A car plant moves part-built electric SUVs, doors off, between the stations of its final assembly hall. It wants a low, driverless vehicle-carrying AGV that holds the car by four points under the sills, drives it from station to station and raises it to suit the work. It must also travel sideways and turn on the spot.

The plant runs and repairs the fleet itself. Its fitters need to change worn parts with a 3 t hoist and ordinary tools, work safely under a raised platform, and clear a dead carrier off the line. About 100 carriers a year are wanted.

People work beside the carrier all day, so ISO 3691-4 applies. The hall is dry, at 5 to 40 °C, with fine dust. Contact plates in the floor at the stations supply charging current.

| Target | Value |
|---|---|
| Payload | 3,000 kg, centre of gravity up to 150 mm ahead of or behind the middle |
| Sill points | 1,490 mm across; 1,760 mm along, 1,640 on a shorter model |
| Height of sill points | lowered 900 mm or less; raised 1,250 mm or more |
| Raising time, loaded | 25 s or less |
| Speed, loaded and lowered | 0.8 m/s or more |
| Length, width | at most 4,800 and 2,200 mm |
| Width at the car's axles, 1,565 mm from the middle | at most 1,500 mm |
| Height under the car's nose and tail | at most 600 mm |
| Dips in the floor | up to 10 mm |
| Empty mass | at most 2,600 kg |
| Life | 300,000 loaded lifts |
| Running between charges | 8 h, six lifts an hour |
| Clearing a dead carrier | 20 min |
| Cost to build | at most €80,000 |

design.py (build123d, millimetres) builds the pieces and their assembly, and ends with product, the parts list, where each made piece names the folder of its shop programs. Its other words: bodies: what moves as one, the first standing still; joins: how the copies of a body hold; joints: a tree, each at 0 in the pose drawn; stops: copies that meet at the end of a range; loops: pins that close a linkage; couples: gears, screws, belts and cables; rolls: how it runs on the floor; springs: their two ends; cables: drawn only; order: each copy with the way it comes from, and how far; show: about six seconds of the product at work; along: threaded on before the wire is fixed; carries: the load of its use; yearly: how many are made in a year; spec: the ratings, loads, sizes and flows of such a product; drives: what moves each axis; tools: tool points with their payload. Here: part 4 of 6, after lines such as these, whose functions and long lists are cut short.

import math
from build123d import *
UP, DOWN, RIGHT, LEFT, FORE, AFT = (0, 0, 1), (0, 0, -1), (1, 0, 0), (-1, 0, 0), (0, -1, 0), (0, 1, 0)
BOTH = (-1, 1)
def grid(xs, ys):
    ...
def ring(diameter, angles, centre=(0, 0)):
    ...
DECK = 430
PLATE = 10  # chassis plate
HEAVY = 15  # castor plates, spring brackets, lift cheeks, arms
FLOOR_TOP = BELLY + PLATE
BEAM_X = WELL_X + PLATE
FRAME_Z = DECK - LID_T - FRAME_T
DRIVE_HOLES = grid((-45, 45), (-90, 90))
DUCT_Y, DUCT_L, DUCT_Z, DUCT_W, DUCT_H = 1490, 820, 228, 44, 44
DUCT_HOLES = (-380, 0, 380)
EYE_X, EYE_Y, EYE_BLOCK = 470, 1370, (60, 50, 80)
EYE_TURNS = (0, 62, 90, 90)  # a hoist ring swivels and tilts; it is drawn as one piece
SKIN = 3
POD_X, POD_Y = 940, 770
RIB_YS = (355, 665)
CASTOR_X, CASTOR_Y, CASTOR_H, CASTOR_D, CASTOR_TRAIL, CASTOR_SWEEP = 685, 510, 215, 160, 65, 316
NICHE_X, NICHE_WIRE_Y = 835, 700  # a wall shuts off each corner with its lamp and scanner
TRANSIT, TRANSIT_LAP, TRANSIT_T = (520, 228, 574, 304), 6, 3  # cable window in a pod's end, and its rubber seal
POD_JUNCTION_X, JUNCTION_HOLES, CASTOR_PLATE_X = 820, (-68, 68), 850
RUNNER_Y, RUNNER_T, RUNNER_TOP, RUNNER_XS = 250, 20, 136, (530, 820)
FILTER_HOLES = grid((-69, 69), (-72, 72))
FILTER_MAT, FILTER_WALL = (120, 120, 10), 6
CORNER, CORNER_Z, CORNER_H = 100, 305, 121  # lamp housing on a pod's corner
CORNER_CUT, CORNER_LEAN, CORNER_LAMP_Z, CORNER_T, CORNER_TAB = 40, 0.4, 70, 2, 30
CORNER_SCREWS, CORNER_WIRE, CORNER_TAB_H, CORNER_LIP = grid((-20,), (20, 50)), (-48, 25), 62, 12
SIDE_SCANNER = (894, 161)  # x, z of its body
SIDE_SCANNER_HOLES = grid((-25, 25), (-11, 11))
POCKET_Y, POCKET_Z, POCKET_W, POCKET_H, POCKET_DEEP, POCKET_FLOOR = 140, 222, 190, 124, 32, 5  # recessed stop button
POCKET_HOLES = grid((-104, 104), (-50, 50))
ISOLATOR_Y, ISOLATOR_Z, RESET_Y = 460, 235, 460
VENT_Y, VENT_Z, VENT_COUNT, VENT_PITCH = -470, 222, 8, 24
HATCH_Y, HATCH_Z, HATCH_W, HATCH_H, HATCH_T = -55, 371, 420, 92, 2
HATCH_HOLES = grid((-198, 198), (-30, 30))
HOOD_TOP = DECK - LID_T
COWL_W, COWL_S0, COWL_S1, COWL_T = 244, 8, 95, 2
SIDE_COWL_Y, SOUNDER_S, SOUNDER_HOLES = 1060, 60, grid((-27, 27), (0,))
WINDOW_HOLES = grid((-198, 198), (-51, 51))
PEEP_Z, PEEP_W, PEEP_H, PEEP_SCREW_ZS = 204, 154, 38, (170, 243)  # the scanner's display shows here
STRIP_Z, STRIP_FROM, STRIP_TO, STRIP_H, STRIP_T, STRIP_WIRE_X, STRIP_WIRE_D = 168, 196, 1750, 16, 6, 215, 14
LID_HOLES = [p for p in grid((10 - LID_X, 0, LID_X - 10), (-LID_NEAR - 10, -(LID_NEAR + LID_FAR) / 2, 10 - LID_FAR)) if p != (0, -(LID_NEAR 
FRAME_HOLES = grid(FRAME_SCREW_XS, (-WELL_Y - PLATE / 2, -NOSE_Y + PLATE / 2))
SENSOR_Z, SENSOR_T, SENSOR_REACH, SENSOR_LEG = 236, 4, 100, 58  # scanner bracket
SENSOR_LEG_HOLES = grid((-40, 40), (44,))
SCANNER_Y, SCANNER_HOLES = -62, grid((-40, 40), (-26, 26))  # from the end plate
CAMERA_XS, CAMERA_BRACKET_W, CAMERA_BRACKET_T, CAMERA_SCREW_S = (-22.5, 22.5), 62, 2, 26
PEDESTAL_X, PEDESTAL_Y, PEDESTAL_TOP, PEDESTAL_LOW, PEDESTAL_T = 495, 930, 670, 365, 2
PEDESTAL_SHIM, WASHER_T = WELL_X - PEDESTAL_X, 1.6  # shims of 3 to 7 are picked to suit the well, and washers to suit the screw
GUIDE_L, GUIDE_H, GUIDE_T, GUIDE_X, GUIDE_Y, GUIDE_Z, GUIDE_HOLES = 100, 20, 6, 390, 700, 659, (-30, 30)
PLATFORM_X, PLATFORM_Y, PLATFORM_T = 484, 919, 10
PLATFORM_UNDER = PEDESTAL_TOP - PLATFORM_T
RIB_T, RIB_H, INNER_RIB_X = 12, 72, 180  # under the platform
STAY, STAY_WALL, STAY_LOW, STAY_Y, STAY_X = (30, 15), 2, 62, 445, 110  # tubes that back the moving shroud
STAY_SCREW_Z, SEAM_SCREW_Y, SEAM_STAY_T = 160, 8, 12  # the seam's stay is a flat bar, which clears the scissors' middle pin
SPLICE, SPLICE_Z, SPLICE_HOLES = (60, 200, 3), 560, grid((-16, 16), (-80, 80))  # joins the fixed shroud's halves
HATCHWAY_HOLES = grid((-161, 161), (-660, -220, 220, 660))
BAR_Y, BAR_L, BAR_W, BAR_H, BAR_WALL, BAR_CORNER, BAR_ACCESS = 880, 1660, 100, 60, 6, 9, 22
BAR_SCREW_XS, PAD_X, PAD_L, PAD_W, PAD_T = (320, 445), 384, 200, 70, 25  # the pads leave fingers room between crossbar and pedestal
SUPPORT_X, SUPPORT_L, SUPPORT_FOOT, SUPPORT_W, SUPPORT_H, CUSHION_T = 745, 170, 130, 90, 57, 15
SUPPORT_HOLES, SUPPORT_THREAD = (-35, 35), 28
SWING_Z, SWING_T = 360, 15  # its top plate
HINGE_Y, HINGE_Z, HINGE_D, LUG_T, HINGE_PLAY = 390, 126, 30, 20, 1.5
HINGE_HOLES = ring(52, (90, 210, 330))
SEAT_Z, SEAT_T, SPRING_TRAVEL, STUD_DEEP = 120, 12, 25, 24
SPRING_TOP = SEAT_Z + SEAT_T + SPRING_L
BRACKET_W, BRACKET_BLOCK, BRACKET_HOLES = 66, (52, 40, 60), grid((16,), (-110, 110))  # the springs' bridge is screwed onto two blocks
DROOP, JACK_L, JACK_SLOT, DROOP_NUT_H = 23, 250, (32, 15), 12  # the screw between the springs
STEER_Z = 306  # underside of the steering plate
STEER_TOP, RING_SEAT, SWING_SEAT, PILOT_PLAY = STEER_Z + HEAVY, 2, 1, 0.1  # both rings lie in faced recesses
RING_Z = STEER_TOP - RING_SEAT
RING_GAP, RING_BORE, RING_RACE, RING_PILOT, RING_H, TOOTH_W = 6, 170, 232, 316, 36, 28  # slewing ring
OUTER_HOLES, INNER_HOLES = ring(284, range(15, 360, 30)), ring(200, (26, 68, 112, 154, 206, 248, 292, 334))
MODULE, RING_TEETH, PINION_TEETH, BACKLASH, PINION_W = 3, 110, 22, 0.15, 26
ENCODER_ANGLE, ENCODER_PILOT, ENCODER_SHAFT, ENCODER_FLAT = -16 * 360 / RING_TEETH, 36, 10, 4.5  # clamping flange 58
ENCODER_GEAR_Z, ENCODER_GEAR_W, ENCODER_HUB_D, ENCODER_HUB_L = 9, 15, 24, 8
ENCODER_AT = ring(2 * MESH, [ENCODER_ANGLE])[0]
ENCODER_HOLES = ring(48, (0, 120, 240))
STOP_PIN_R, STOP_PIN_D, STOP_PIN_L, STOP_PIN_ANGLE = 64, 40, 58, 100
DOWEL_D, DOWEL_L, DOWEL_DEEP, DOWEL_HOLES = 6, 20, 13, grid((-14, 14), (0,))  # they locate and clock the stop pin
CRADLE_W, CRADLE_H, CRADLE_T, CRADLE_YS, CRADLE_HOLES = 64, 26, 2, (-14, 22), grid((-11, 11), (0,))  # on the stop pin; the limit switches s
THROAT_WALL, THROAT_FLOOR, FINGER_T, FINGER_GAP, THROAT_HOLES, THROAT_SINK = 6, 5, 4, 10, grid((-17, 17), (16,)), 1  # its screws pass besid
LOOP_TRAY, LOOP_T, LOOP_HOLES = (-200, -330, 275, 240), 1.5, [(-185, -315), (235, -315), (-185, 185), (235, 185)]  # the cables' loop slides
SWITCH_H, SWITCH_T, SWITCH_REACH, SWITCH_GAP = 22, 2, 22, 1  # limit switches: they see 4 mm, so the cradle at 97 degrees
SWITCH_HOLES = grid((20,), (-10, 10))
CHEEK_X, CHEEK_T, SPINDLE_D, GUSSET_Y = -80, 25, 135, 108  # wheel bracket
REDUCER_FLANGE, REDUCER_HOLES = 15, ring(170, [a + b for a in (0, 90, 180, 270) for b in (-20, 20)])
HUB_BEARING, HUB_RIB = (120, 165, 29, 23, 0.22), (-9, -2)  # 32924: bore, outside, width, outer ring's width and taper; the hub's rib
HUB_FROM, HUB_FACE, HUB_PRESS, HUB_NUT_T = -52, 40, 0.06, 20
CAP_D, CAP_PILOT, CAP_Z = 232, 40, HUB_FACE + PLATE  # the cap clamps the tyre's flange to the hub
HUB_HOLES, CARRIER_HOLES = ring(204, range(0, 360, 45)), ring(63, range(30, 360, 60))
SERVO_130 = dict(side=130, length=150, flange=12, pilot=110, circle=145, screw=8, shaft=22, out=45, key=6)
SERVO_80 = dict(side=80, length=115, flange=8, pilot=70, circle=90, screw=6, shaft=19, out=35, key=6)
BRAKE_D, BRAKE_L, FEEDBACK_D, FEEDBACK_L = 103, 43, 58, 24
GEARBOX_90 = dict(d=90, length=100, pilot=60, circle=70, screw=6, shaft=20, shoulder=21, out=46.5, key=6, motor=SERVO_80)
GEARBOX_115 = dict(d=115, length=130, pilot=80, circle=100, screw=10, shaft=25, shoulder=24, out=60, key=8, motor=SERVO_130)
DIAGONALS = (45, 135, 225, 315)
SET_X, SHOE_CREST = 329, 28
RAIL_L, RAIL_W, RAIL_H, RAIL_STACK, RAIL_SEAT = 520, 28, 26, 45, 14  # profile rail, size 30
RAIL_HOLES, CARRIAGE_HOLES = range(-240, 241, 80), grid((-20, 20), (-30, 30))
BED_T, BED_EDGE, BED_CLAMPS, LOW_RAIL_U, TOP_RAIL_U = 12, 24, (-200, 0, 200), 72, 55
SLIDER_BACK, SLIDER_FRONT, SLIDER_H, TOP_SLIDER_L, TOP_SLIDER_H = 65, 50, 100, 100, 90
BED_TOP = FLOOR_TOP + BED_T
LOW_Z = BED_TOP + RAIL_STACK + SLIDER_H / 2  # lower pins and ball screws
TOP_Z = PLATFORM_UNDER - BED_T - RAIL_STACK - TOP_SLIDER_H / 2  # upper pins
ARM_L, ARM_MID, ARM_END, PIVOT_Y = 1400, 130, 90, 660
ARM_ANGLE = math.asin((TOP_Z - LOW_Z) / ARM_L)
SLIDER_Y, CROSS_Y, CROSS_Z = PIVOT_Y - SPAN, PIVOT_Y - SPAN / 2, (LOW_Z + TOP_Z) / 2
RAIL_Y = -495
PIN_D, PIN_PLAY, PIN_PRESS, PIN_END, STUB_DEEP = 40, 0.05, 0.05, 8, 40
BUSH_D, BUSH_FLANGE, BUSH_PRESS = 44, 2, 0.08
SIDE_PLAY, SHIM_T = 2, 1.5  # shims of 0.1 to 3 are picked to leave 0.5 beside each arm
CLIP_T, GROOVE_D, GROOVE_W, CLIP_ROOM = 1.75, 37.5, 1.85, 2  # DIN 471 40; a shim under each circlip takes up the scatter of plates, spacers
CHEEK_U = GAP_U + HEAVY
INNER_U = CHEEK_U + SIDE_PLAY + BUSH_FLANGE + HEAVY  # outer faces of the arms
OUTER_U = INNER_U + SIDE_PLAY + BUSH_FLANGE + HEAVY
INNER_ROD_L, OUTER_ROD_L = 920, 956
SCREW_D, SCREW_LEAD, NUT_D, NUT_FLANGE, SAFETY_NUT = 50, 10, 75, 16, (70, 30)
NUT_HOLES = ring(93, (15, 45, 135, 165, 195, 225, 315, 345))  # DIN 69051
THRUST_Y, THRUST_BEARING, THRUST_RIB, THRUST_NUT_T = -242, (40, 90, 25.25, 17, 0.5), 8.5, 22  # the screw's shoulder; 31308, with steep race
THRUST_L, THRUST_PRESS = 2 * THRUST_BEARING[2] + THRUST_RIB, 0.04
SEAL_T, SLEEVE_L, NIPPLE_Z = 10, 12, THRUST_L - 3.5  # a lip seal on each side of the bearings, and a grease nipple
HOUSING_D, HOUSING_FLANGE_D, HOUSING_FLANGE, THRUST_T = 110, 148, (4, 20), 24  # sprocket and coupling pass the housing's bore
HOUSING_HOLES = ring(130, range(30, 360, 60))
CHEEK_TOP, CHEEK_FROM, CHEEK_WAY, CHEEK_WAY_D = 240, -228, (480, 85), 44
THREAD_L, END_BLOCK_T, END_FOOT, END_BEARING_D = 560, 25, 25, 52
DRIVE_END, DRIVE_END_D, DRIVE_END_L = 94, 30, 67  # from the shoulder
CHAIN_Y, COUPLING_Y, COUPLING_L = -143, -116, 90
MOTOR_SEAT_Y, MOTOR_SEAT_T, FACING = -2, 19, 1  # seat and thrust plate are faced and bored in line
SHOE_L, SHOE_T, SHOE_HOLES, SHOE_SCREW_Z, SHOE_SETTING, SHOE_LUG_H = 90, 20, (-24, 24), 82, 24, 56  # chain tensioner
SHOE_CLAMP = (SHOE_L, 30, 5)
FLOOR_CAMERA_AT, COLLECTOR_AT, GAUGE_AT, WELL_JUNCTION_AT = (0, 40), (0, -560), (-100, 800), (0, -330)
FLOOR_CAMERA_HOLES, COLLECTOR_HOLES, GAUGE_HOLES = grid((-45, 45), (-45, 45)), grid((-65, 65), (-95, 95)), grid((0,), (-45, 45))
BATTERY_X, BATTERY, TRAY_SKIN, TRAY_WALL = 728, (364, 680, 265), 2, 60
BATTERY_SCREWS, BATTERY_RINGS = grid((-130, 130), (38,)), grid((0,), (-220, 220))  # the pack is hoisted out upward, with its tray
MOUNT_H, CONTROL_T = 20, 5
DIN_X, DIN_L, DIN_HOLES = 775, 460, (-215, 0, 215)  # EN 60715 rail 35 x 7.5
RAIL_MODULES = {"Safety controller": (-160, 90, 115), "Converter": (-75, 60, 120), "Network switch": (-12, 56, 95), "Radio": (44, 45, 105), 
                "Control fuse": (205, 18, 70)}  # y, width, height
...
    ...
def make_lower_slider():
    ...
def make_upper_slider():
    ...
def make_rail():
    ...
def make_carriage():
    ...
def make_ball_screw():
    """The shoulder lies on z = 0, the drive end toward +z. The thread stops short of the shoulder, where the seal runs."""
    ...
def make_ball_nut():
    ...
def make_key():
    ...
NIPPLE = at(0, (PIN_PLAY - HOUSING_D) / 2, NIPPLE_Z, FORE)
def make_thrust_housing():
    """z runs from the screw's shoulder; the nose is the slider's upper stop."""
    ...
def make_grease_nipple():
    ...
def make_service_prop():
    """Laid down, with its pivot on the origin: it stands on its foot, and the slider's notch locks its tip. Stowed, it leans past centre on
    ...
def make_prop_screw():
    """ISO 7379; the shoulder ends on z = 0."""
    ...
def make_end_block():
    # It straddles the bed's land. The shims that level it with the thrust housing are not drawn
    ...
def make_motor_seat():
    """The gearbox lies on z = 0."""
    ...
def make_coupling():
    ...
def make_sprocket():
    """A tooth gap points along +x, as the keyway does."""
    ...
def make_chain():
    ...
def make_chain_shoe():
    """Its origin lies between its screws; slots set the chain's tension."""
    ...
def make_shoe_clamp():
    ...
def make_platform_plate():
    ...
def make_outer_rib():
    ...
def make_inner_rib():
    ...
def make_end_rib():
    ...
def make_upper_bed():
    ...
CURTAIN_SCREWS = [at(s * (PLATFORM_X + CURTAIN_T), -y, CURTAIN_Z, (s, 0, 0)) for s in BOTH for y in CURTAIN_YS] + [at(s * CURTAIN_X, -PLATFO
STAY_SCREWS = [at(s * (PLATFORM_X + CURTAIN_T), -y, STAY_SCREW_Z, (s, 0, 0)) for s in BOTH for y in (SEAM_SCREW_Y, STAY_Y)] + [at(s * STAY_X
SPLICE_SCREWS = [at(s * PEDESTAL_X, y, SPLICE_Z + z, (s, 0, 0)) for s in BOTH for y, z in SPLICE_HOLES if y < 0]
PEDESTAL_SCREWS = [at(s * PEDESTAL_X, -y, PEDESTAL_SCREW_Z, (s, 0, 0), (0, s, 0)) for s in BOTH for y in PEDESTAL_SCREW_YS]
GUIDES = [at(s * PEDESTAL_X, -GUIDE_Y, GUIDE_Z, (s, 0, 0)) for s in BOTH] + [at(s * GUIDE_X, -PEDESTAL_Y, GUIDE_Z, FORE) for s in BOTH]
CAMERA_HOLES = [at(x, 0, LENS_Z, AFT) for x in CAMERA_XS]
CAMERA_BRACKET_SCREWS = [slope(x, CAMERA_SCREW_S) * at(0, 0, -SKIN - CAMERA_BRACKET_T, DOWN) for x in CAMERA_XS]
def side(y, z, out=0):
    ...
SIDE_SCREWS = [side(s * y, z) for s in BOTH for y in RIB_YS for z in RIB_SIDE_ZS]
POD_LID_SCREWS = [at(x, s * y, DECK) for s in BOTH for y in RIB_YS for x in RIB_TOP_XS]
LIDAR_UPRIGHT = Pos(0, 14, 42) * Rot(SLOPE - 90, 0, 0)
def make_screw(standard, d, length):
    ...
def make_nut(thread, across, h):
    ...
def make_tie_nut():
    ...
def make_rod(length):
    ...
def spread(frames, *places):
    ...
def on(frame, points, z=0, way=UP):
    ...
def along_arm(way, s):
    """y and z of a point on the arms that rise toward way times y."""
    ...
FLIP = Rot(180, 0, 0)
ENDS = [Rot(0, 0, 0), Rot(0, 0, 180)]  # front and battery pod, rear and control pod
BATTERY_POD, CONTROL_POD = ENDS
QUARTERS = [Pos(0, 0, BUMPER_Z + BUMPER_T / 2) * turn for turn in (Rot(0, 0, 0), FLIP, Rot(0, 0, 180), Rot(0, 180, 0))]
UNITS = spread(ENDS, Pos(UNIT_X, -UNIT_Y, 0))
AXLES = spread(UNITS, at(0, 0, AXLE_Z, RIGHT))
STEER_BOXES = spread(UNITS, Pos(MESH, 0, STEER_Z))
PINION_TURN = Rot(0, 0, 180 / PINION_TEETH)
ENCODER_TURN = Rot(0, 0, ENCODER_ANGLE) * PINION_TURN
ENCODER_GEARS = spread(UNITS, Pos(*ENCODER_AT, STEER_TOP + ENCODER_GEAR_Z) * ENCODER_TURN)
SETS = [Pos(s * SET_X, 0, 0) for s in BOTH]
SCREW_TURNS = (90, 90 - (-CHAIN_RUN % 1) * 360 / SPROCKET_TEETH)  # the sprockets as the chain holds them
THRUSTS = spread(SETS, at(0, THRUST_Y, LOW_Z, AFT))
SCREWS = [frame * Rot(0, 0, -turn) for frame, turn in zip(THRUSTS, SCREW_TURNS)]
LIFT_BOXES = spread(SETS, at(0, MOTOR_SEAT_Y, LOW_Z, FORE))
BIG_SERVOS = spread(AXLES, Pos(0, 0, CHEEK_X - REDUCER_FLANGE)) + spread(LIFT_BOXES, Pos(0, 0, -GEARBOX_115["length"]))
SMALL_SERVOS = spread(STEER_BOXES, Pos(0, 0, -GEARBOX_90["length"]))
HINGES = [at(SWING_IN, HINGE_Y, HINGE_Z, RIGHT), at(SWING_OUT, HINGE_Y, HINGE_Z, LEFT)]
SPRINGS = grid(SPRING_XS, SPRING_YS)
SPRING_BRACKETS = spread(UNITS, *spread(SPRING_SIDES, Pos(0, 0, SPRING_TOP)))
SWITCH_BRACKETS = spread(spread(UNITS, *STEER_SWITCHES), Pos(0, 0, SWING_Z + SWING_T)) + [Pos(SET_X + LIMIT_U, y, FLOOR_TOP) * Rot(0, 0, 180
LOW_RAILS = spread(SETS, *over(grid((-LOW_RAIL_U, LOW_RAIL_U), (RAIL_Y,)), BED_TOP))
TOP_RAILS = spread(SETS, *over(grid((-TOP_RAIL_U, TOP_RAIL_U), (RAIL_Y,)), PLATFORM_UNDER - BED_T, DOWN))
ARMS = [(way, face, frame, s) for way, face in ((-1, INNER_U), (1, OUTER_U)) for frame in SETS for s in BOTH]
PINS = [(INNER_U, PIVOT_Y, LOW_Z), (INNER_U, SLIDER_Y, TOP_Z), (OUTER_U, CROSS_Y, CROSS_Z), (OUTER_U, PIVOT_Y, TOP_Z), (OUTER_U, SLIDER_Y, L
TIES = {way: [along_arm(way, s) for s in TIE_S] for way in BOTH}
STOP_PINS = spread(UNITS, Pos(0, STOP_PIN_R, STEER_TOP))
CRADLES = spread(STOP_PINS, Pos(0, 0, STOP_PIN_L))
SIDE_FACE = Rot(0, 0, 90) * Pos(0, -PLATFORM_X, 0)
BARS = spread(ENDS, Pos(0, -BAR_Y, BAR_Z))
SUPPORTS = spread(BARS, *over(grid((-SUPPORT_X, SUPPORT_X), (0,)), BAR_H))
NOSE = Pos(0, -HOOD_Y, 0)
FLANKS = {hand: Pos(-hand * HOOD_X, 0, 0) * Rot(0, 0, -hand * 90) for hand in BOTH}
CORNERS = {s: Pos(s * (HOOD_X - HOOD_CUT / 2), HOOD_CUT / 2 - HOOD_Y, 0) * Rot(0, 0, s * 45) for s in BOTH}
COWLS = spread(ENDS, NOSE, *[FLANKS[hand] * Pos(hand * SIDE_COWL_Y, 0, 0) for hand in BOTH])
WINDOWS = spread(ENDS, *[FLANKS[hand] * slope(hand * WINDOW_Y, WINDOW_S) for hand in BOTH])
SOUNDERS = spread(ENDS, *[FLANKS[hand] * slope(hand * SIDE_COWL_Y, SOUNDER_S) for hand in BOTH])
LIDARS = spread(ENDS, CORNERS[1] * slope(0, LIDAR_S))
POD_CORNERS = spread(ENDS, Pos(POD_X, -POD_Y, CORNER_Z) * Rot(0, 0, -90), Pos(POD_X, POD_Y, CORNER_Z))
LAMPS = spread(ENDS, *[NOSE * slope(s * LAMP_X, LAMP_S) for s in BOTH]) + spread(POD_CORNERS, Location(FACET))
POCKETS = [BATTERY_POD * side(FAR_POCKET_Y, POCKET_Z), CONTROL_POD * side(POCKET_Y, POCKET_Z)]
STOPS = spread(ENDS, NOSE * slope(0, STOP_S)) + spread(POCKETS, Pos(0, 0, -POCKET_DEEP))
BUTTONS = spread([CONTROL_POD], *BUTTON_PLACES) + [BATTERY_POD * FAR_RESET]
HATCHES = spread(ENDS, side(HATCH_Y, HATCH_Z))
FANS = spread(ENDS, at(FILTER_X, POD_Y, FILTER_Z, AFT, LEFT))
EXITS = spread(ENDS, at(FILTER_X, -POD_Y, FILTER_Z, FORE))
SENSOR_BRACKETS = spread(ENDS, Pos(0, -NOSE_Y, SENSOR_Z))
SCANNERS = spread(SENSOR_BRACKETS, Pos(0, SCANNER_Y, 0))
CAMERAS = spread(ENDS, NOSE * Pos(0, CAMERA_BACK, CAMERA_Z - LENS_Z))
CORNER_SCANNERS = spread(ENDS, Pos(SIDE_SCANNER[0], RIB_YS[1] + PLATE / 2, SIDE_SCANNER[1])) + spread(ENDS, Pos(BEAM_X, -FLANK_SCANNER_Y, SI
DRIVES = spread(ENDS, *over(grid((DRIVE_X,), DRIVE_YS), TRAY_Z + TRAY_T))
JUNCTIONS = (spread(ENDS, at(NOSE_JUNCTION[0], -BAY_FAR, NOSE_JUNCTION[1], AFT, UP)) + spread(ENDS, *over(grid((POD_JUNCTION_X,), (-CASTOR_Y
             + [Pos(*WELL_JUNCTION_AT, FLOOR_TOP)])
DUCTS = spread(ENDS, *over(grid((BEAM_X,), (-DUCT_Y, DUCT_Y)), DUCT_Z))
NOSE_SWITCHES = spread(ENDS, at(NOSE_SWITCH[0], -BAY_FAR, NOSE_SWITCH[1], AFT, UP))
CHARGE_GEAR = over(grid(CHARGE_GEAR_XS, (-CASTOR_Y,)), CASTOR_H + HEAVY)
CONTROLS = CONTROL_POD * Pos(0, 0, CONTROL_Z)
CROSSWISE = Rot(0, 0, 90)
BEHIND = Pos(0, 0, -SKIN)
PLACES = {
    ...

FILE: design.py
    "Hinge bush": spread(UNITS, *spread(HINGES, Pos(0, 0, -PLATE - HINGE_PLAY) * FLIP)),
    "Hinge pin": spread(UNITS, HINGES[0], HINGES[1] * Rot(0, 0, 180)),
    "Hinge screw": spread(UNITS, *spread([HINGES[0], HINGES[1] * Rot(0, 0, 180)], *over(HINGE_HOLES, 10))),
    "Suspension spring": spread(UNITS, *over(SPRINGS, SEAT_Z + SEAT_T)),
    "Spring guide": spread(UNITS, *over(SPRINGS, SPRING_TOP)),
    "Guide screw": spread(UNITS, *over(SPRINGS, SPRING_TOP + HEAVY)),
    "Spring bracket": SPRING_BRACKETS,
    "Spring bracket screw": spread(SPRING_BRACKETS, *over(BRACKET_HOLES, HEAVY)),
    "Droop nut": spread(SPRING_BRACKETS, Pos(0, 0, HEAVY + DROOP)),
    "Droop screw": spread(SPRING_BRACKETS, Pos(0, 0, HEAVY + DROOP + DROOP_NUT_H)),
    "Loop tray": spread(UNITS, Pos(0, 0, SWING_Z + SWING_T)),
    "Loop tray screw": spread(UNITS, *over(LOOP_HOLES, SWING_Z + SWING_T + LOOP_T)),
    # steering
    "Slewing ring outer": spread(UNITS, Pos(0, 0, RING_Z + RING_GAP)),
    "Slewing ring inner": spread(UNITS, Pos(0, 0, RING_Z)),
    "Outer ring screw": spread(UNITS, *over(OUTER_HOLES, SWING_Z + SWING_T)),
    "Inner ring screw": spread(UNITS, *over(INNER_HOLES, STEER_Z, DOWN)),
    "Steering plate": spread(UNITS, Pos(0, 0, STEER_Z)),
    "Wheel cheek": spread(AXLES, Pos(0, 0, CHEEK_X)),
    "Gusset": spread(UNITS, *over(grid((CHEEK_X,), (-GUSSET_Y, GUSSET_Y)), STEER_Z)),
    "Stop pin": STOP_PINS,
    "Stop pin dowel": spread(STOP_PINS, *over(DOWEL_HOLES, -DOWEL_L / 2)),
    "Guide cradle": CRADLES,
    "Cradle screw": spread(CRADLES, *over(CRADLE_HOLES, CRADLE_T)),
    "Cable guide": spread(CRADLES, Pos(0, 0, CRADLE_T)),
    "Cable guide screw": spread(CRADLES, *over(THROAT_HOLES, CRADLE_T + THROAT_FLOOR - THROAT_SINK)),
    "Stop pin screw": spread(UNITS, at(0, STOP_PIN_R, STEER_Z, DOWN)),
    "Steering gearbox case": STEER_BOXES,
    "Steering gearbox output": spread(STEER_BOXES, PINION_TURN),
    "Steering gearbox sun": SMALL_SERVOS,
    "Steering gearbox screw": spread(STEER_BOXES, *over(ring(GEARBOX_90["circle"], DIAGONALS), HEAVY)),
    "Steering stator": SMALL_SERVOS,
    "Steering rotor": SMALL_SERVOS,
    "Steering motor encoder": spread(SMALL_SERVOS, Pos(0, 0, -SERVO_80["length"])),
    "Steering motor screw": spread(SMALL_SERVOS, *over(ring(SERVO_80["circle"], DIAGONALS), -SERVO_80["flange"], DOWN)),
    "Pinion": spread(STEER_BOXES, Pos(0, 0, GEARBOX_90["shoulder"]) * PINION_TURN),
    "Pinion washer": spread(STEER_BOXES, Pos(0, 0, GEARBOX_90["shoulder"] + PINION_W)),
    "Pinion screw": spread(STEER_BOXES, Pos(0, 0, GEARBOX_90["shoulder"] + PINION_W + 1.5)),
    "Angle encoder body": spread(UNITS, Pos(*ENCODER_AT, STEER_Z)),
    "Angle encoder shaft": spread(UNITS, Pos(*ENCODER_AT, STEER_Z) * ENCODER_TURN),
    "Angle encoder screw": spread(UNITS, *over(moved(ENCODER_HOLES, ENCODER_AT), STEER_TOP)),
    "Encoder gear": ENCODER_GEARS,
    "Encoder set screw": spread(ENCODER_GEARS, at(ENCODER_FLAT + 6, 0, -ENCODER_HUB_L / 2, RIGHT)),
    "Switch bracket": SWITCH_BRACKETS,
    "Switch bracket screw": spread(SWITCH_BRACKETS, *over(SWITCH_HOLES, SWITCH_T)),
    "Limit switch": spread(SWITCH_BRACKETS, at(0, 0, SWITCH_H, LEFT)),
    "Limit switch nut": spread(SWITCH_BRACKETS, at(SWITCH_T, 0, SWITCH_H, RIGHT)),
    # traction; the third and fourth servo drive the lift
    "Reducer case": AXLES,
    "Reducer carrier": AXLES,
    "Reducer sun": BIG_SERVOS[:2],
    "Reducer screw": spread(AXLES, *over(REDUCER_HOLES, CHEEK_X - REDUCER_FLANGE, DOWN)),
    "Servo stator": BIG_SERVOS,
    "Servo rotor": BIG_SERVOS,
    "Servo brake": spread(BIG_SERVOS, Pos(0, 0, -SERVO_130["length"])),
    "Brake disc": spread(BIG_SERVOS, Pos(0, 0, -SERVO_130["length"])),
    "Servo encoder": spread(BIG_SERVOS, Pos(0, 0, -SERVO_130["length"] - BRAKE_L)),
    "Servo screw": spread(BIG_SERVOS, *over(ring(SERVO_130["circle"], DIAGONALS), -SERVO_130["flange"], DOWN)),
    "Hub bearing cup": spread(AXLES, at(0, 0, HUB_RIB[0], DOWN), at(0, 0, HUB_RIB[1])),
    "Hub bearing cone": spread(AXLES, at(0, 0, HUB_RIB[0], DOWN), at(0, 0, HUB_RIB[1])),
    "Hub lock nut": spread(AXLES, Pos(0, 0, HUB_RIB[1] + HUB_BEARING[2])),
    "Hub seal": spread(AXLES, Pos(0, 0, HUB_FROM + 1)),
    "Wheel hub": AXLES,
    "Tyre": AXLES,
    "Drive cap": spread(AXLES, Pos(0, 0, CAP_Z)),
    "Drive cap screw": spread(AXLES, *over(CARRIER_HOLES, CAP_Z + PLATE)),
    "Wheel screw": spread(AXLES, *over(HUB_HOLES, CAP_Z + PLATE)),
    # lift drive
    "Rail": LOW_RAILS + TOP_RAILS,
    "Carriage": spread(LOW_RAILS, Pos(0, SLIDER_Y - RAIL_Y, 0)) + spread(TOP_RAILS, Pos(0, RAIL_Y - SLIDER_Y, 0)),
    "Rail screw": spread(LOW_RAILS + TOP_RAILS, *over(grid((0,), RAIL_HOLES), RAIL_SEAT)),
    "Lower slider": spread(SETS, Pos(0, SLIDER_Y, LOW_Z)),
    "Lower slider screw": spread(LOW_RAILS, *over(moved(CARRIAGE_HOLES, (0, SLIDER_Y - RAIL_Y)), RAIL_STACK + SLIDER_H)),
    "Upper slider": spread(SETS, Pos(0, SLIDER_Y, TOP_Z)),
    "Upper slider screw": spread(TOP_RAILS, *over(moved(CARRIAGE_HOLES, (0, RAIL_Y - SLIDER_Y)), RAIL_STACK + TOP_SLIDER_H)),
    "Ball screw": SCREWS,
    "Ball nut": spread(SETS, at(0, SLIDER_Y - SLIDER_BACK, LOW_Z, AFT)),
    "Safety nut": spread(SETS, at(0, SLIDER_Y - SLIDER_BACK - NUT_FLANGE, LOW_Z, FORE)),
    "Ball nut screw": spread(SETS, *[at(x, SLIDER_Y - SLIDER_BACK - NUT_FLANGE, LOW_Z + z, FORE) for x, z in NUT_HOLES]),
    "Thrust housing": THRUSTS,
    "Thrust housing screw": spread(THRUSTS, *over(HOUSING_HOLES, HOUSING_FLANGE[0], DOWN)),
    "Thrust bearing cup": spread(THRUSTS, at(0, 0, THRUST_BEARING[2], DOWN), at(0, 0, THRUST_L - THRUST_BEARING[2])),
    "Thrust bearing cone": spread(THRUSTS, at(0, 0, THRUST_BEARING[2], DOWN), at(0, 0, THRUST_L - THRUST_BEARING[2])),
    "Thrust seal": spread(THRUSTS, Pos(0, 0, -SEAL_T - 1), at(0, 0, THRUST_L + SEAL_T + 1, DOWN)),
    "Seal sleeve": spread(THRUSTS, Pos(0, 0, THRUST_L)),
    "Thrust lock nut": spread(THRUSTS, Pos(0, 0, THRUST_L + SLEEVE_L)),
    "Grease nipple": spread(THRUSTS, NIPPLE),
    "End block": spread(SETS, at(0, THRUST_Y - THREAD_L, LOW_Z, FORE)),
    "End block screw": spread(SETS, *over(grid((-LOW_RAIL_U, LOW_RAIL_U), (THRUST_Y - THREAD_L - END_BLOCK_T / 2,)), BED_TOP + END_FOOT)),
    "End bearing outer": spread(THRUSTS, at(0, 0, -THREAD_L - 3, DOWN)),
    "End bearing inner": spread(THRUSTS, at(0, 0, -THREAD_L - 3, DOWN)),
    "Key": spread(SCREWS, Pos(0, 0, DRIVE_END + DRIVE_END_L / 2)),
    "Sprocket": spread(SCREWS, Pos(0, 0, CHAIN_Y - THRUST_Y)),
    "Coupling": spread(SCREWS, Pos(0, 0, COUPLING_Y - THRUST_Y)),
    "Set screw": spread(SCREWS, *[at(DRIVE_END_D / 2 + 13, 0, y - THRUST_Y, RIGHT) for y in (CHAIN_Y + 17.5, COUPLING_Y + 15)]),
    "Chain": [at(0, CHAIN_Y, LOW_Z, FORE)],
    "Chain shoe": [at(0, CHAIN_Y, SHOE_SCREW_Z, FORE)],
    "Shoe clamp": [at(0, CHAIN_Y + SHOE_T / 2, SHOE_SCREW_Z, AFT)],
    "Chain shoe screw": [at(x, CHAIN_Y + SHOE_T / 2 + SHOE_CLAMP[2], SHOE_SCREW_Z, AFT) for x in SHOE_HOLES],
    "Motor seat": LIFT_BOXES,
    "Lift gearbox case": LIFT_BOXES,
    "Lift gearbox output": [frame * Rot(0, 0, turn) for frame, turn in zip(LIFT_BOXES, SCREW_TURNS)],
    "Lift gearbox sun": BIG_SERVOS[2:],
    "Lift gearbox screw": spread(LIFT_BOXES, *over(ring(GEARBOX_115["circle"], DIAGONALS), MOTOR_SEAT_T)),
    # scissors: four inner arms, then four outer ones
    "Scissor arm": [frame * at(s * (face - HEAVY / 2), CROSS_Y, CROSS_Z, (-s, 0, 0), (0, way * math.cos(ARM_ANGLE), math.sin(ARM_ANGLE))) for way, face, frame, s in ARMS],
    "Arm bush": [frame * at(s * (face - HEAVY - BUSH_FLANGE), *along_arm(way, k * ARM_L / 2), (s, 0, 0)) for way, face, frame, s in ARMS for k in (-1, 0, 1)],
    "Short pin": [frame * at(0, y, z, RIGHT) for _, y, z in PINS[:2] for frame in SETS],
    "Long pin": [frame * at(0, y, z, RIGHT) for _, y, z in PINS[2:4] for frame in SETS],
    "Stub pin": spread(SETS, *outward(INNER_U, SLIDER_Y, LOW_Z)),
    "Circlip": [p for face, y, z in PINS for p in spread(SETS, *outward(face + CLIP_ROOM + 0.05, y, z))],
    "Arm shim": [p for face, y, z in PINS for p in spread(SETS, *outward(face - HEAVY - BUSH_FLANGE - SHIM_T, y, z))],
    "Circlip shim": [p for face, y, z in PINS for p in spread(SETS, *outward(face + CLIP_ROOM - SHIM_T, y, z))],
    "Inner spacer": [frame * at(HEAVY - INNER_U, y, z, RIGHT) for frame in SETS for y, z in TIES[-1]],
    "Outer spacer": [frame * at(HEAVY - OUTER_U, y, z, RIGHT) for frame in SETS for y, z in TIES[1]],
    "Inner tie tube": [at(INNER_U - SET_X, y, z, RIGHT) for y, z in TIES[-1]],
    "Outer tie tube": [at(OUTER_U - SET_X, y, z, RIGHT) for y, z in TIES[1]],
    "Inner tie rod": [at(INNER_ROD_L / 2, y, z, RIGHT) for y, z in TIES[-1]],
    "Outer tie rod": [at(OUTER_ROD_L / 2, y, z, RIGHT) for y, z in TIES[1]],
    "Tie nut": [p for way, face in ((-1, INNER_U), (1, OUTER_U)) for y, z in TIES[way] for p in outward(SET_X + face, y, z)],
    # platform and pedestal
    "Platform plate": [Pos(0, 0, PLATFORM_UNDER)],
    "Outer rib": spread(ENDS, at(PLATFORM_X - RIB_T, 0, PLATFORM_UNDER - RIB_H / 2, RIGHT)),
    "Inner rib": spread(ENDS, at(INNER_RIB_X - RIB_T / 2, 0, PLATFORM_UNDER - RIB_H / 2, RIGHT)),
    "End rib": spread(ENDS, at(0, RIB_T - PLATFORM_Y, PLATFORM_UNDER - RIB_H / 2, FORE)),
    "Upper bed": spread(SETS, at(0, RAIL_Y, PLATFORM_UNDER, DOWN)),
    "Platform lug": spread(SETS, *over(grid((HEAVY / 2 - INNER_U, INNER_U - HEAVY / 2), (PIVOT_Y,)), TOP_Z)),
    "Shroud stay": spread(ENDS, *[SIDE_FACE * Pos(s * STAY_Y, 0, 0) for s in BOTH]) + spread(ENDS, *[Pos(s * STAY_X, -PLATFORM_Y, 0) for s in BOTH]),
    "Seam stay": spread(ENDS, SIDE_FACE),
    "Platform lid": [Pos(0, 0, PEDESTAL_TOP)],
    "Platform lid screw": over(HATCHWAY_HOLES, PEDESTAL_TOP + 2),
    "Bar pad": spread(BARS, Pos(PAD_X, 0, -PAD_T), Rot(0, 0, 180) * Pos(PAD_X, 0, -PAD_T)),
    "Crossbar": BARS,
    "Crossbar screw": spread(BARS, *[Pos(s * x, 0, BAR_WALL) for s in BOTH for x in BAR_SCREW_XS]),
    "Bar plug": spread(BARS, *outward(BAR_L / 2, 0, BAR_H / 2)),
    "Car support": SUPPORTS,
    "Support screw": spread(SUPPORTS, *over(grid(SUPPORT_HOLES, (0,)), -BAR_WALL, DOWN)),
    "Cushion": spread(SUPPORTS, Pos(0, 0, SUPPORT_H)),
    "Moving shroud": ENDS,
    "Moving shroud screw": spread(ENDS, *CURTAIN_SCREWS),
    "Stay screw": spread(ENDS, *STAY_SCREWS),
    "Fixed shroud": ENDS,
    "Clinch nut": spread(spread(ENDS, *PEDESTAL_SCREWS), at(0, 0, -PEDESTAL_T, DOWN)),
    "Shroud shim": spread(ENDS, *PEDESTAL_SCREWS),
    "Shroud washer": [screw * Pos(0, 0, PEDESTAL_SHIM + PLATE + k * WASHER_T) for k in range(2) for screw in spread(ENDS, *PEDESTAL_SCREWS)],
    "Fixed shroud screw": spread(spread(ENDS, *PEDESTAL_SCREWS), Pos(0, 0, PEDESTAL_SHIM + PLATE + 2 * WASHER_T)),
    "Shroud splice": spread(ENDS, at(PEDESTAL_X - PEDESTAL_T, 0, SPLICE_Z, LEFT)),
    "Splice screw": spread(ENDS, *SPLICE_SCREWS),
    "Shroud guide": spread(spread(ENDS, *GUIDES), at(0, 0, -PEDESTAL_T, DOWN)),
    "Shroud guide screw": spread(spread(ENDS, *GUIDES), *over(grid(GUIDE_HOLES, (0,)))),
    # hoods
    "Deck frame": spread(ENDS, Pos(0, 0, FRAME_Z)),
    "Deck frame screw": spread(ENDS, *over(FRAME_HOLES, HOOD_TOP)),
    "Hood front": spread(ENDS, NOSE),
    "Hood corner": spread(ENDS, CORNERS[-1]),
    "Hood lidar corner": spread(ENDS, CORNERS[1]),
    "Hood left side": spread(ENDS, FLANKS[-1]),
    "Hood right side": spread(ENDS, FLANKS[1]),
    "Deck lid": spread(ENDS, Pos(0, 0, HOOD_TOP)),
    "Deck lid screw": spread(ENDS, *over(LID_HOLES, DECK)),
    "Hoist ring": [p * Rot(0, 0, turn) for p, turn in zip(spread(ENDS, *over(grid((EYE_X, -EYE_X), (-EYE_Y,)), HOOD_TOP)), EYE_TURNS)],
    "Cowl": COWLS,
    "Cowl cheek": spread(COWLS, *[Pos(s * (COWL_W - COWL_T) / 2, 0, 0) for s in BOTH]),
    "Side window": WINDOWS,
    "Side window screw": spread(WINDOWS, *over(WINDOW_HOLES, SKIN)),
    "Window nut": spread(WINDOWS, *over(WINDOW_HOLES, -SKIN, DOWN)),
    "Antenna": spread(WINDOWS[1::2], FLIP),
    "Scanner pane": spread(ENDS, NOSE * at(0, 2 * SKIN, PEEP_Z, FORE)),
    "Scanner pane screw": spread(ENDS, *[NOSE * at(0, 0, z, FORE) for z in PEEP_SCREW_ZS]),
    "Scanner pane nut": spread(ENDS, *[NOSE * at(0, 2 * SKIN, z, AFT) for z in PEEP_SCREW_ZS]),
    "Light strip": spread(ENDS, Pos(0, 0, STRIP_Z), Pos(0, 0, STRIP_Z) * Rot(0, 180, 0)),
    "Dome lamp": LAMPS,
    "Lamp nut": spread(LAMPS[:4], BEHIND * FLIP) + spread(LAMPS[4:], at(0, 0, -CORNER_T, DOWN)) + spread(LIDARS, BEHIND * FLIP),
    "Lidar body": LIDARS,
    "Lidar cap": spread(LIDARS, LIDAR_UPRIGHT),
    "Sounder": spread(SOUNDERS, BEHIND * FLIP),
    "Sounder screw": spread(spread(SOUNDERS, BEHIND * FLIP), *over(SOUNDER_HOLES, 4)),
    "Stop collar": STOPS,
    "Stop head": STOPS,
    "Stop contacts": spread(STOPS[:2], BEHIND) + spread(STOPS[2:], Pos(0, 0, -POCKET_FLOOR)),
    "Nose edge": spread(ENDS, QUARTERS[0]),
    "Foot edge": QUARTERS,
    "Pod edge": spread(ENDS, QUARTERS[0]),
    # pod covers
    "Battery side panel": [BATTERY_POD],
    "Control side panel": [CONTROL_POD],
    "Side panel screw": spread(ENDS, *SIDE_SCREWS),
    "Pod lid": ENDS,
    "Pod lid screw": spread(ENDS, *POD_LID_SCREWS),
    "Hatch": HATCHES,
    "Hatch screw": spread(HATCHES, *over(HATCH_HOLES, HATCH_T)),
    "Hatch nut": spread(HATCHES, *over(HATCH_HOLES, -SKIN, DOWN)),
    "Pendant socket": spread(HATCHES, Pos(0, 0, HATCH_T)),
    "Pendant socket nut": spread(HATCHES, FLIP),
    "Stop pocket": POCKETS,
    "Stop pocket screw": spread(POCKETS, *over(POCKET_HOLES, SKIN)),
    "Stop pocket nut": spread(POCKETS, *over(POCKET_HOLES, -SKIN, DOWN)),
    "Vent mat": spread(ENDS, side(VENT_Y, VENT_Z, -SKIN) * FLIP),
    "White button": BUTTONS[:1] + BUTTONS[2:],
    "Red button": BUTTONS[1:2],
    "Button contacts": spread(BUTTONS, BEHIND),
    "Isolator knob": [CONTROL_POD * side(ISOLATOR_Y, ISOLATOR_Z)],
    "Isolator": [CONTROL_POD * side(ISOLATOR_Y, ISOLATOR_Z) * BEHIND],
    "Corner housing": POD_CORNERS,
    "Corner housing screw": spread(ENDS, *[at(POD_X + x, s * (RIB_YS[1] - PLATE / 2), CORNER_Z + z, (0, -s, 0)) for s in BOTH for x, z in CORNER_SCREWS]),
    "Corner housing nut": spread(ENDS, *[at(POD_X + x, s * (POD_Y - CORNER + CORNER_T), CORNER_Z + z, (0, s, 0)) for s in BOTH for x, z in CORNER_SCREWS]),
    "Filter fan": FANS,
    "Exit filter": EXITS,
    "Fan mat": spread(FANS, Pos(0, 0, FILTER_WALL)),
    "Exit mat": spread(EXITS, Pos(0, 0, FILTER_WALL)),
    "Filter screw": spread(FANS + EXITS, *over(FILTER_HOLES, 6)),
    # sensors
    "Sensor bracket": SENSOR_BRACKETS,
    "Sensor bracket screw": spread(SENSOR_BRACKETS, *[at(x, -SENSOR_T, z, FORE) for x, z in SENSOR_LEG_HOLES]),
    "Scanner body": SCANNERS,
    "Scanner window": spread(SCANNERS, Pos(0, 0, -96)),
    "Scanner screw": spread(SCANNERS, *over(SCANNER_HOLES, SENSOR_T)),
    "Camera": CAMERAS,
    "Camera screw": spread(spread(CAMERAS, *CAMERA_HOLES), Pos(0, 0, CAMERA_BRACKET_T)),
    "Camera bracket": spread(ENDS, NOSE),
    "Camera bracket screw": spread(spread(ENDS, NOSE), *CAMERA_BRACKET_SCREWS),
    "Corner scanner body": CORNER_SCANNERS,
    "Corner scanner window": spread(CORNER_SCANNERS, Pos(0, 44, -25)),
    "Corner scanner screw": spread(CORNER_SCANNERS, *[at(x, -PLATE, z, FORE) for x, z in SIDE_SCANNER_HOLES]),
    "Floor camera": [Pos(*FLOOR_CAMERA_AT, FLOOR_TOP)],
    "Height sensor": [Pos(*GAUGE_AT, FLOOR_TOP)],
    "Floor sensor screw": over(moved(FLOOR_CAMERA_HOLES, FLOOR_CAMERA_AT) + moved(GAUGE_HOLES, GAUGE_AT), FLOOR_TOP + 3),
    # supply and control gear
    "Charge collector": [Pos(*COLLECTOR_AT, FLOOR_TOP)],
    "Collector screw": over(moved(COLLECTOR_HOLES, COLLECTOR_AT), FLOOR_TOP + 8),
    "Battery tray": [Pos(0, 0, RUNNER_TOP)],
    "Battery tray screw": over(grid(RUNNER_XS[:1], (-RUNNER_Y, RUNNER_Y)), RUNNER_TOP + TRAY_SKIN),
    "Battery": [Pos(BATTERY_X, 0, RUNNER_TOP + TRAY_SKIN)],

    "Battery screw": [at(BATTERY_X + x, s * (BATTERY[1] / 2 + TRAY_SKIN), RUNNER_TOP + z, (0, s, 0)) for s in BOTH for x, z in BATTERY_SCREWS],
    "Battery ring": over(moved(BATTERY_RINGS, (BATTERY_X, 0)), RUNNER_TOP + TRAY_SKIN + BATTERY[2]),
    "Servo drive": DRIVES,
    "Servo drive screw": spread(DRIVES, *over(DRIVE_HOLES, 3)),
    "Junction box": JUNCTIONS,
    "Nose switch": NOSE_SWITCHES,
    "Junction box screw": spread(JUNCTIONS + NOSE_SWITCHES, *over(grid((0,), JUNCTION_HOLES), 3)),
    "Charge contactor": CHARGE_GEAR[:1],
    "Charge fuse": CHARGE_GEAR[1:],
    "Charge gear screw": over(moved(CHARGE_GEAR_HOLES, (0, -CASTOR_Y)), CASTOR_H + HEAVY + 3),
    "Cable duct": DUCTS,
    "Cable duct screw": spread(DUCTS, *[at(2, y, DUCT_H / 2, RIGHT) for y in DUCT_HOLES]),
    "Rib sleeve": spread(ENDS, *[at(POD_X + CORNER_WIRE[0], s * (RIB_YS[1] - PLATE / 2), CORNER_Z + CORNER_WIRE[1], (0, -s, 0)) for s in BOTH]),
    "Beam plug": spread(ENDS, at(BEAM_X, 0, STAY_SCREW_Z, RIGHT)),
    "Wall sleeve": spread(ENDS, at(NICHE_X, NICHE_WIRE_Y, SIDE_SCANNER[1], LEFT)),
    "Cable seal": spread(ENDS, *[Pos(0, s * (POD_Y - SKIN - TRANSIT_T / 2), 0) for s in BOTH]),
    "Motor sleeve": spread(outward(SET_X - CHEEK_U, *CHEEK_WAY), FLIP),
    "Strip sleeve": spread(ENDS, *[NOSE * at(s * STRIP_WIRE_X, SKIN, STRIP_Z, AFT) for s in BOTH]),
    "Rubber mount": on(CONTROL_POD, grid(RUNNER_XS, (-RUNNER_Y, RUNNER_Y)), RUNNER_TOP),
    "Control plate": [CONTROLS * Pos(0, 0, -CONTROL_T)],
    "Control plate screw": on(CONTROLS, grid(RUNNER_XS, (-RUNNER_Y, RUNNER_Y))),
    "DIN rail": on(CONTROLS, [(DIN_X, 0)]),
    "DIN rail screw": on(CONTROLS, grid((DIN_X,), DIN_HOLES), 1),
    **{name: on(CONTROLS, [(DIN_X, y)]) for name, (y, _, _) in RAIL_MODULES.items()},
    "Vehicle controller": on(CONTROLS, [COMPUTER_AT]),
    "Contactor": spread(on(CONTROLS, CONTACTORS_AT), CROSSWISE),
    "Main fuse": spread(on(CONTROLS, [FUSE_AT]), CROSSWISE),
    "Distribution block": on(CONTROLS, [BLOCK_AT]),
    "Control gear screw": on(CONTROLS, moved(COMPUTER_HOLES, COMPUTER_AT) + moved(FUSE_HOLES, FUSE_AT) + moved(BLOCK_HOLES, BLOCK_AT) + [p for c in CONTACTORS_AT for p in moved(CONTACTOR_HOLES, c)], 3),
    "Standoff": on(CONTROLS, moved(BOARD_HOLES, BOARD_AT)),
    "Signal board": on(CONTROLS, [BOARD_AT], STANDOFF),
    "Signal board screw": on(CONTROLS, moved(BOARD_HOLES, BOARD_AT), STANDOFF + BOARD[2]),
}

FASTENERS = {  # every screw that goes into metal has a nylon locking patch, which is not drawn
    ("ISO4762", 3, 6): ["Signal board screw"],
    ("ISO4762", 3, 10): ["Filter screw"],
    ("ISO4762", 4, 8): ["Camera screw"],
    ("ISO4762", 4, 10): ["Switch bracket screw"],
    ("ISO4762", 4, 16): ["Corner housing screw"],
    ("ISO4762", 5, 8): ["Servo drive screw", "Control gear screw", "Cable tunnel screw"],
    ("ISO4762", 5, 12): ["Scanner screw", "Floor sensor screw", "Junction box screw", "Charge gear screw"],
    ("ISO4762", 5, 16): ["Corner scanner screw"],
    ("ISO4762", 6, 12): ["Sensor bracket screw"],
    ("ISO4762", 6, 20): ["Steering motor screw"],
    ("ISO4762", 6, 25): ["Fixed shroud screw"],
    ("ISO4762", 8, 14): ["Control plate screw"],
    ("ISO4762", 8, 16): ["Collector screw", "Battery tray screw"],
    ("ISO4762", 8, 20): ["Hinge screw"],
    ("ISO4762", 8, 25): ["Servo screw", "Rail screw"],
    ("ISO4762", 8, 35): ["Reducer screw"],
    ("ISO4762", 8, 100): ["Upper slider screw"],
    ("ISO4762", 8, 110): ["Lower slider screw"],
    ("ISO4762", 10, 25): ["Drive cap screw"],
    ("ISO4762", 10, 30): ["Ball nut screw", "Support screw"],
    ("ISO4762", 10, 35): ["Inner ring screw", "Thrust housing screw", "End block screw", "Lift gearbox screw", "Wheel screw", "Chain shoe screw"],
    ("ISO4762", 10, 45): ["Crossbar screw"],
    ("ISO4762", 12, 20): ["Lift frame screw"],
    ("ISO4762", 12, 25): ["Castor screw"],
    ("ISO4762", 12, 35): ["Guide screw", "Stop pin screw", "Spring bracket screw"],
    ("ISO7380", 3, 6): ["Shroud guide screw"],
    ("ISO7380", 3, 8): ["Sounder screw"],
    ("ISO7380", 4, 6): ["Stay screw", "Splice screw", "Camera bracket screw"],
    ("ISO7380", 4, 8): ["Hatch screw", "Loop tray screw"],
    ("ISO7380", 4, 10): ["Side window screw", "Stop pocket screw"],
    ("ISO7380", 4, 20): ["Angle encoder screw"],
    ("ISO7380", 5, 6): ["DIN rail screw"],
    ("ISO7380", 5, 10): ["Cradle screw"],
    ("ISO7380", 5, 12): ["Platform lid screw", "Scanner pane screw", "Side panel screw", "Pod lid screw", "Cable duct screw"],
    ("ISO7380", 6, 12): ["Moving shroud screw"],
    ("ISO7380", 6, 16): ["Pinion screw"],
    ("ISO7380", 6, 25): ["Steering gearbox screw"],
    ("ISO7380", 8, 12): ["Battery screw"],
    ("ISO10642", 3, 6): ["Cable guide screw"],
    ("ISO10642", 5, 10): ["Deck lid screw"],
    ("ISO10642", 5, 16): ["Deck frame screw"],
    ("ISO10642", 10, 35): ["Outer ring screw"],
    ("ISO4026", 4, 6): ["Encoder set screw"],
    ("ISO4026", 6, 10): ["Set screw"],
}
SCREW_SIZE = {name: size for size, names in FASTENERS.items() for name in names}


def placed(name, piece=None):
    """Every copy of a piece; a screw's shape follows from its name."""
    piece = piece or make_screw(*SCREW_SIZE[name])
    return [place * piece for place in PLACES[name]]


if __name__ == "__main__":
    assembly = Compound(children=[
        *placed("Well floor", make_well_floor()),  # Well floor
        *placed("Side beam", make_side_beam()),  # Side beam
        *placed("Bulkhead", make_bulkhead()),  # Bulkhead
        *placed("End plate", make_end_plate()),  # End plate
        *placed("Floor rib", make_floor_rib()),  # Floor rib
        *placed("Divider", make_divider()),  # Divider
        *placed("Drive tray", make_drive_tray()),  # Drive tray
        *placed("Hinge lug", make_hinge_lug()),  # Hinge lug
        *placed("Bracket block", make_bracket_block()),  # Bracket block
        *placed("Eye block", make_eye_block()),  # Eye block
        *placed("Rest post", make_rest_post()),  # Rest post
        *placed("Post cap", make_post_cap()),  # Post cap
        *placed("Pod floor", make_pod_floor()),  # Pod floor
        *placed("Pod rib", make_pod_rib()),  # Pod rib
        *placed("Castor plate", make_castor_plate()),  # Castor plate
        *placed("Pod end", make_pod_end()),  # Pod end
        *placed("Arch cover", make_arch_cover()),  # Arch cover
        *placed("Castor wall", make_castor_wall()),  # Castor wall
        *placed("Lamp wall", make_lamp_wall()),  # Lamp wall
        *placed("Scanner wall", make_scanner_wall()),  # Scanner wall
        *placed("Runner", make_runner()),  # Runner
        *placed("Bumper plate", make_bumper_plate()),  # Bumper plate
        *placed("Foot plate", make_foot_plate()),  # Foot plate
        *placed("Torque tube", make_torque_tube()),  # Torque tube
        *placed("Tube cap", make_tube_cap()),  # Tube cap
        *placed("Side ledge", make_side_ledge()),  # Side ledge
        *placed("End ledge", make_end_ledge()),  # End ledge
        *placed("Lift frame screw"),  # Lift frame screw
        *placed("Cable tunnel", make_cable_tunnel()),  # Cable tunnel
        *placed("Cable tunnel screw"),  # Cable tunnel screw
        *placed("Prop lug", make_prop_lug()),  # Prop lug
        *placed("Service prop", make_service_prop()),  # Service prop
        *placed("Prop screw", make_prop_screw()),  # Prop screw
        *placed("Shoe lug", make_shoe_lug()),  # Shoe lug
        *placed("Lift cheek", make_lift_cheek()),  # Lift cheek
        *placed("Thrust plate", make_thrust_plate()),  # Thrust plate
        *placed("Lower bed", make_lower_bed()),  # Lower bed
        *placed("Castor top", make_castor_top()),  # Castor top
        *placed("Castor fork", make_castor_fork()),  # Castor fork
        *placed("Castor wheels", make_castor_wheels()),  # Castor wheels
        *placed("Castor screw"),  # Castor screw
        *placed("Swing top", make_swing_top()),  # Swing top
        *placed("Swing side", make_swing_side()),  # Swing side
        *placed("Swing wall", make_swing_wall()),  # Swing wall
        *placed("Spring seat", make_spring_seat()),  # Spring seat
        *placed("Hinge bush", make_bush(HINGE_D, LUG_T + BUSH_FLANGE, 42)),  # Hinge bush
        *placed("Hinge pin", make_hinge_pin()),  # Hinge pin
        *placed("Hinge screw"),  # Hinge screw
        *placed("Suspension spring", make_suspension_spring()),  # Suspension spring
        *placed("Spring guide", make_spring_guide()),  # Spring guide
        *placed("Guide screw"),  # Guide screw
        *placed("Spring bracket", make_spring_bracket()),  # Spring bracket
        *placed("Spring bracket screw"),  # Spring bracket screw
        *placed("Droop nut", make_droop_nut()),  # Droop nut
        *placed("Droop screw", make_droop_screw()),  # Droop screw
        *placed("Loop tray", make_loop_tray()),  # Loop tray
        *placed("Loop tray screw"),  # Loop tray screw
        *placed("Slewing ring outer", make_slewing_outer()),  # Slewing ring outer
        *placed("Slewing ring inner", make_slewing_inner()),  # Slewing ring inner
        *placed("Outer ring screw"),  # Outer ring screw
        *placed("Inner ring screw"),  # Inner ring screw
        *placed("Steering plate", make_steering_plate()),  # Steering plate
        *placed("Wheel cheek", make_wheel_cheek()),  # Wheel cheek
        *placed("Gusset", make_gusset()),  # Gusset
        *placed("Stop pin", make_stop_pin()),  # Stop pin
        *placed("Stop pin screw"),  # Stop pin screw
        *placed("Stop pin dowel", make_dowel()),  # Stop pin dowel
        *placed("Guide cradle", make_guide_cradle()),  # Guide cradle
        *placed("Cradle screw"),  # Cradle screw
        *placed("Cable guide", make_cable_guide()),  # Cable guide
        *placed("Cable guide screw"),  # Cable guide screw
        *placed("Steering gearbox case", make_gearbox_case(GEARBOX_90)),  # Steering gearbox case
        *placed("Steering gearbox output", make_gearbox_output(GEARBOX_90, 6)),  # Steering gearbox output
        *placed("Steering gearbox sun", make_sun_shaft(SERVO_80, 71)),  # Steering gearbox sun
        *placed("Steering gearbox screw"),  # Steering gearbox screw
        *placed("Steering stator", make_servo_stator(SERVO_80)),  # Steering stator
        *placed("Steering rotor", make_servo_rotor(SERVO_80, 14)),  # Steering rotor
        *placed("Steering motor encoder", make_servo_encoder()),  # Steering motor encoder
        *placed("Steering motor screw"),  # Steering motor screw
        *placed("Pinion", make_pinion()),  # Pinion
        *placed("Pinion washer", make_ring(25, 6.4, 1.5)),  # Pinion washer
        *placed("Pinion screw"),  # Pinion screw
        *placed("Angle encoder body", make_encoder_body()),  # Angle encoder body
        *placed("Angle encoder shaft", make_encoder_shaft()),  # Angle encoder shaft
        *placed("Angle encoder screw"),  # Angle encoder screw
        *placed("Encoder gear", make_encoder_gear()),  # Encoder gear
        *placed("Encoder set screw"),  # Encoder set screw
        *placed("Switch bracket", make_switch_bracket()),  # Switch bracket
        *placed("Switch bracket screw"),  # Switch bracket screw
        *placed("Limit switch", make_limit_switch()),  # Limit switch
        *placed("Limit switch nut", make_nut(12, 17, 4)),  # Limit switch nut
        *placed("Reducer case", make_reducer_case()),  # Reducer case
        *placed("Reducer carrier", make_reducer_carrier()),  # Reducer carrier
        *placed("Reducer sun", make_sun_shaft(SERVO_130, 110)),  # Reducer sun
        *placed("Reducer screw"),  # Reducer screw
        *placed("Servo stator", make_servo_stator(SERVO_130)),  # Servo stator
        *placed("Servo rotor", make_servo_rotor(SERVO_130, BRAKE_L + 14)),  # Servo rotor
        *placed("Servo brake", make_servo_brake()),  # Servo brake
        *placed("Brake disc", make_brake_disc()),  # Brake disc
        *placed("Servo encoder", make_servo_encoder()),  # Servo encoder
        *placed("Servo screw"),  # Servo screw
        *placed("Hub bearing cup", make_taper_cup(HUB_BEARING)),  # Hub bearing cup
        *placed("Hub bearing cone", make_taper_cone(HUB_BEARING)),  # Hub bearing cone
        *placed("Hub lock nut", make_lock_nut(120, 145, HUB_NUT_T)),  # Hub lock nut
        *placed("Hub seal", make_lip_seal(SPINDLE_D, HUB_BEARING[1], 12)),  # Hub seal
        *placed("Wheel hub", make_wheel_hub()),  # Wheel hub
        *placed("Tyre", make_tyre()),  # Tyre
        *placed("Drive cap", make_drive_cap()),  # Drive cap
        *placed("Drive cap screw"),  # Drive cap screw
        *placed("Wheel screw"),  # Wheel screw
        *placed("Rail", make_rail()),  # Rail
        *placed("Carriage", make_carriage()),  # Carriage
        *placed("Rail screw"),  # Rail screw
        *placed("Lower slider", make_lower_slider()),  # Lower slider
        *placed("Lower slider screw"),  # Lower slider screw
        *placed("Upper slider", make_upper_slider()),  # Upper slider
        *placed("Upper slider screw"),  # Upper slider screw
        *placed("Ball screw", make_ball_screw()),  # Ball screw
        *placed("Ball nut", make_ball_nut()),  # Ball nut
        *placed("Safety nut", make_ring(SAFETY_NUT[0], SCREW_D + 1, SAFETY_NUT[1])),  # Safety nut
        *placed("Ball nut screw"),  # Ball nut screw
        *placed("Thrust housing", make_thrust_housing()),  # Thrust housing
        *placed("Thrust housing screw"),  # Thrust housing screw
        *placed("Thrust bearing cup", make_taper_cup(THRUST_BEARING)),  # Thrust bearing cup
        *placed("Thrust bearing cone", make_taper_cone(THRUST_BEARING)),  # Thrust bearing cone
        *placed("Thrust lock nut", make_lock_nut(40, 65, THRUST_NUT_T)),  # Thrust lock nut
        *placed("Thrust seal", make_lip_seal(SCREW_D, THRUST_BEARING[1], SEAL_T)),  # Thrust seal
        *placed("Seal sleeve", make_ring(SCREW_D, THRUST_BEARING[0], SLEEVE_L)),  # Seal sleeve
        *placed("Grease nipple", make_grease_nipple()),  # Grease nipple
        *placed("End block", make_end_block()),  # End block
        *placed("End block screw"),  # End block screw
        *placed("End bearing outer", make_ball_bearing_ring(END_BEARING_D, 33.7)),  # End bearing outer
        *placed("End bearing inner", make_ball_bearing_ring(33.6, 25)),  # End bearing inner
        *placed("Key", make_key()),  # Key
        *placed("Sprocket", make_sprocket()),  # Sprocket
        *placed("Coupling", make_coupling()),  # Coupling
        *placed("Set screw"),  # Set screw
        *placed("Chain", make_chain()),  # Chain
        *placed("Chain shoe", make_chain_shoe()),  # Chain shoe
        *placed("Shoe clamp", make_shoe_clamp()),  # Shoe clamp
        *placed("Chain shoe screw"),  # Chain shoe screw
        *placed("Motor seat", make_motor_seat()),  # Motor seat
        *placed("Lift gearbox case", make_gearbox_case(GEARBOX_115)),  # Lift gearbox case
        *placed("Lift gearbox output", make_gearbox_output(GEARBOX_115)),  # Lift gearbox output
        *placed("Lift gearbox sun", make_sun_shaft(SERVO_130, 101)),  # Lift gearbox sun
        *placed("Lift gearbox screw"),  # Lift gearbox screw
        *placed("Scissor arm", make_scissor_arm()),  # Scissor arm
        *placed("Arm bush", make_bush(PIN_D, 16, 53)),  # Arm bush
        *placed("Short pin", make_short_pin()),  # Short pin
        *placed("Long pin", make_long_pin()),  # Long pin
        *placed("Stub pin", make_stub_pin()),  # Stub pin
        *placed("Circlip", make_circlip()),  # Circlip
        *placed("Arm shim", make_shim()),  # Arm shim
        *placed("Circlip shim", make_shim()),  # Circlip shim
        *placed("Inner spacer", make_inner_spacer()),  # Inner spacer
        *placed("Outer spacer", make_outer_spacer()),  # Outer spacer
        *placed("Inner tie tube", make_inner_tie_tube()),  # Inner tie tube
        *placed("Outer tie tube", make_outer_tie_tube()),  # Outer tie tube
        *placed("Inner tie rod", make_rod(INNER_ROD_L)),  # Inner tie rod
        *placed("Outer tie rod", make_rod(OUTER_ROD_L)),  # Outer tie rod
        *placed("Tie nut", make_tie_nut()),  # Tie nut
        *placed("Platform plate", make_platform_plate()),  # Platform plate
        *placed("Outer rib", make_outer_rib()),  # Outer rib
        *placed("Inner rib", make_inner_rib()),  # Inner rib
        *placed("End rib", make_end_rib()),  # End rib
        *placed("Upper bed", make_upper_bed()),  # Upper bed
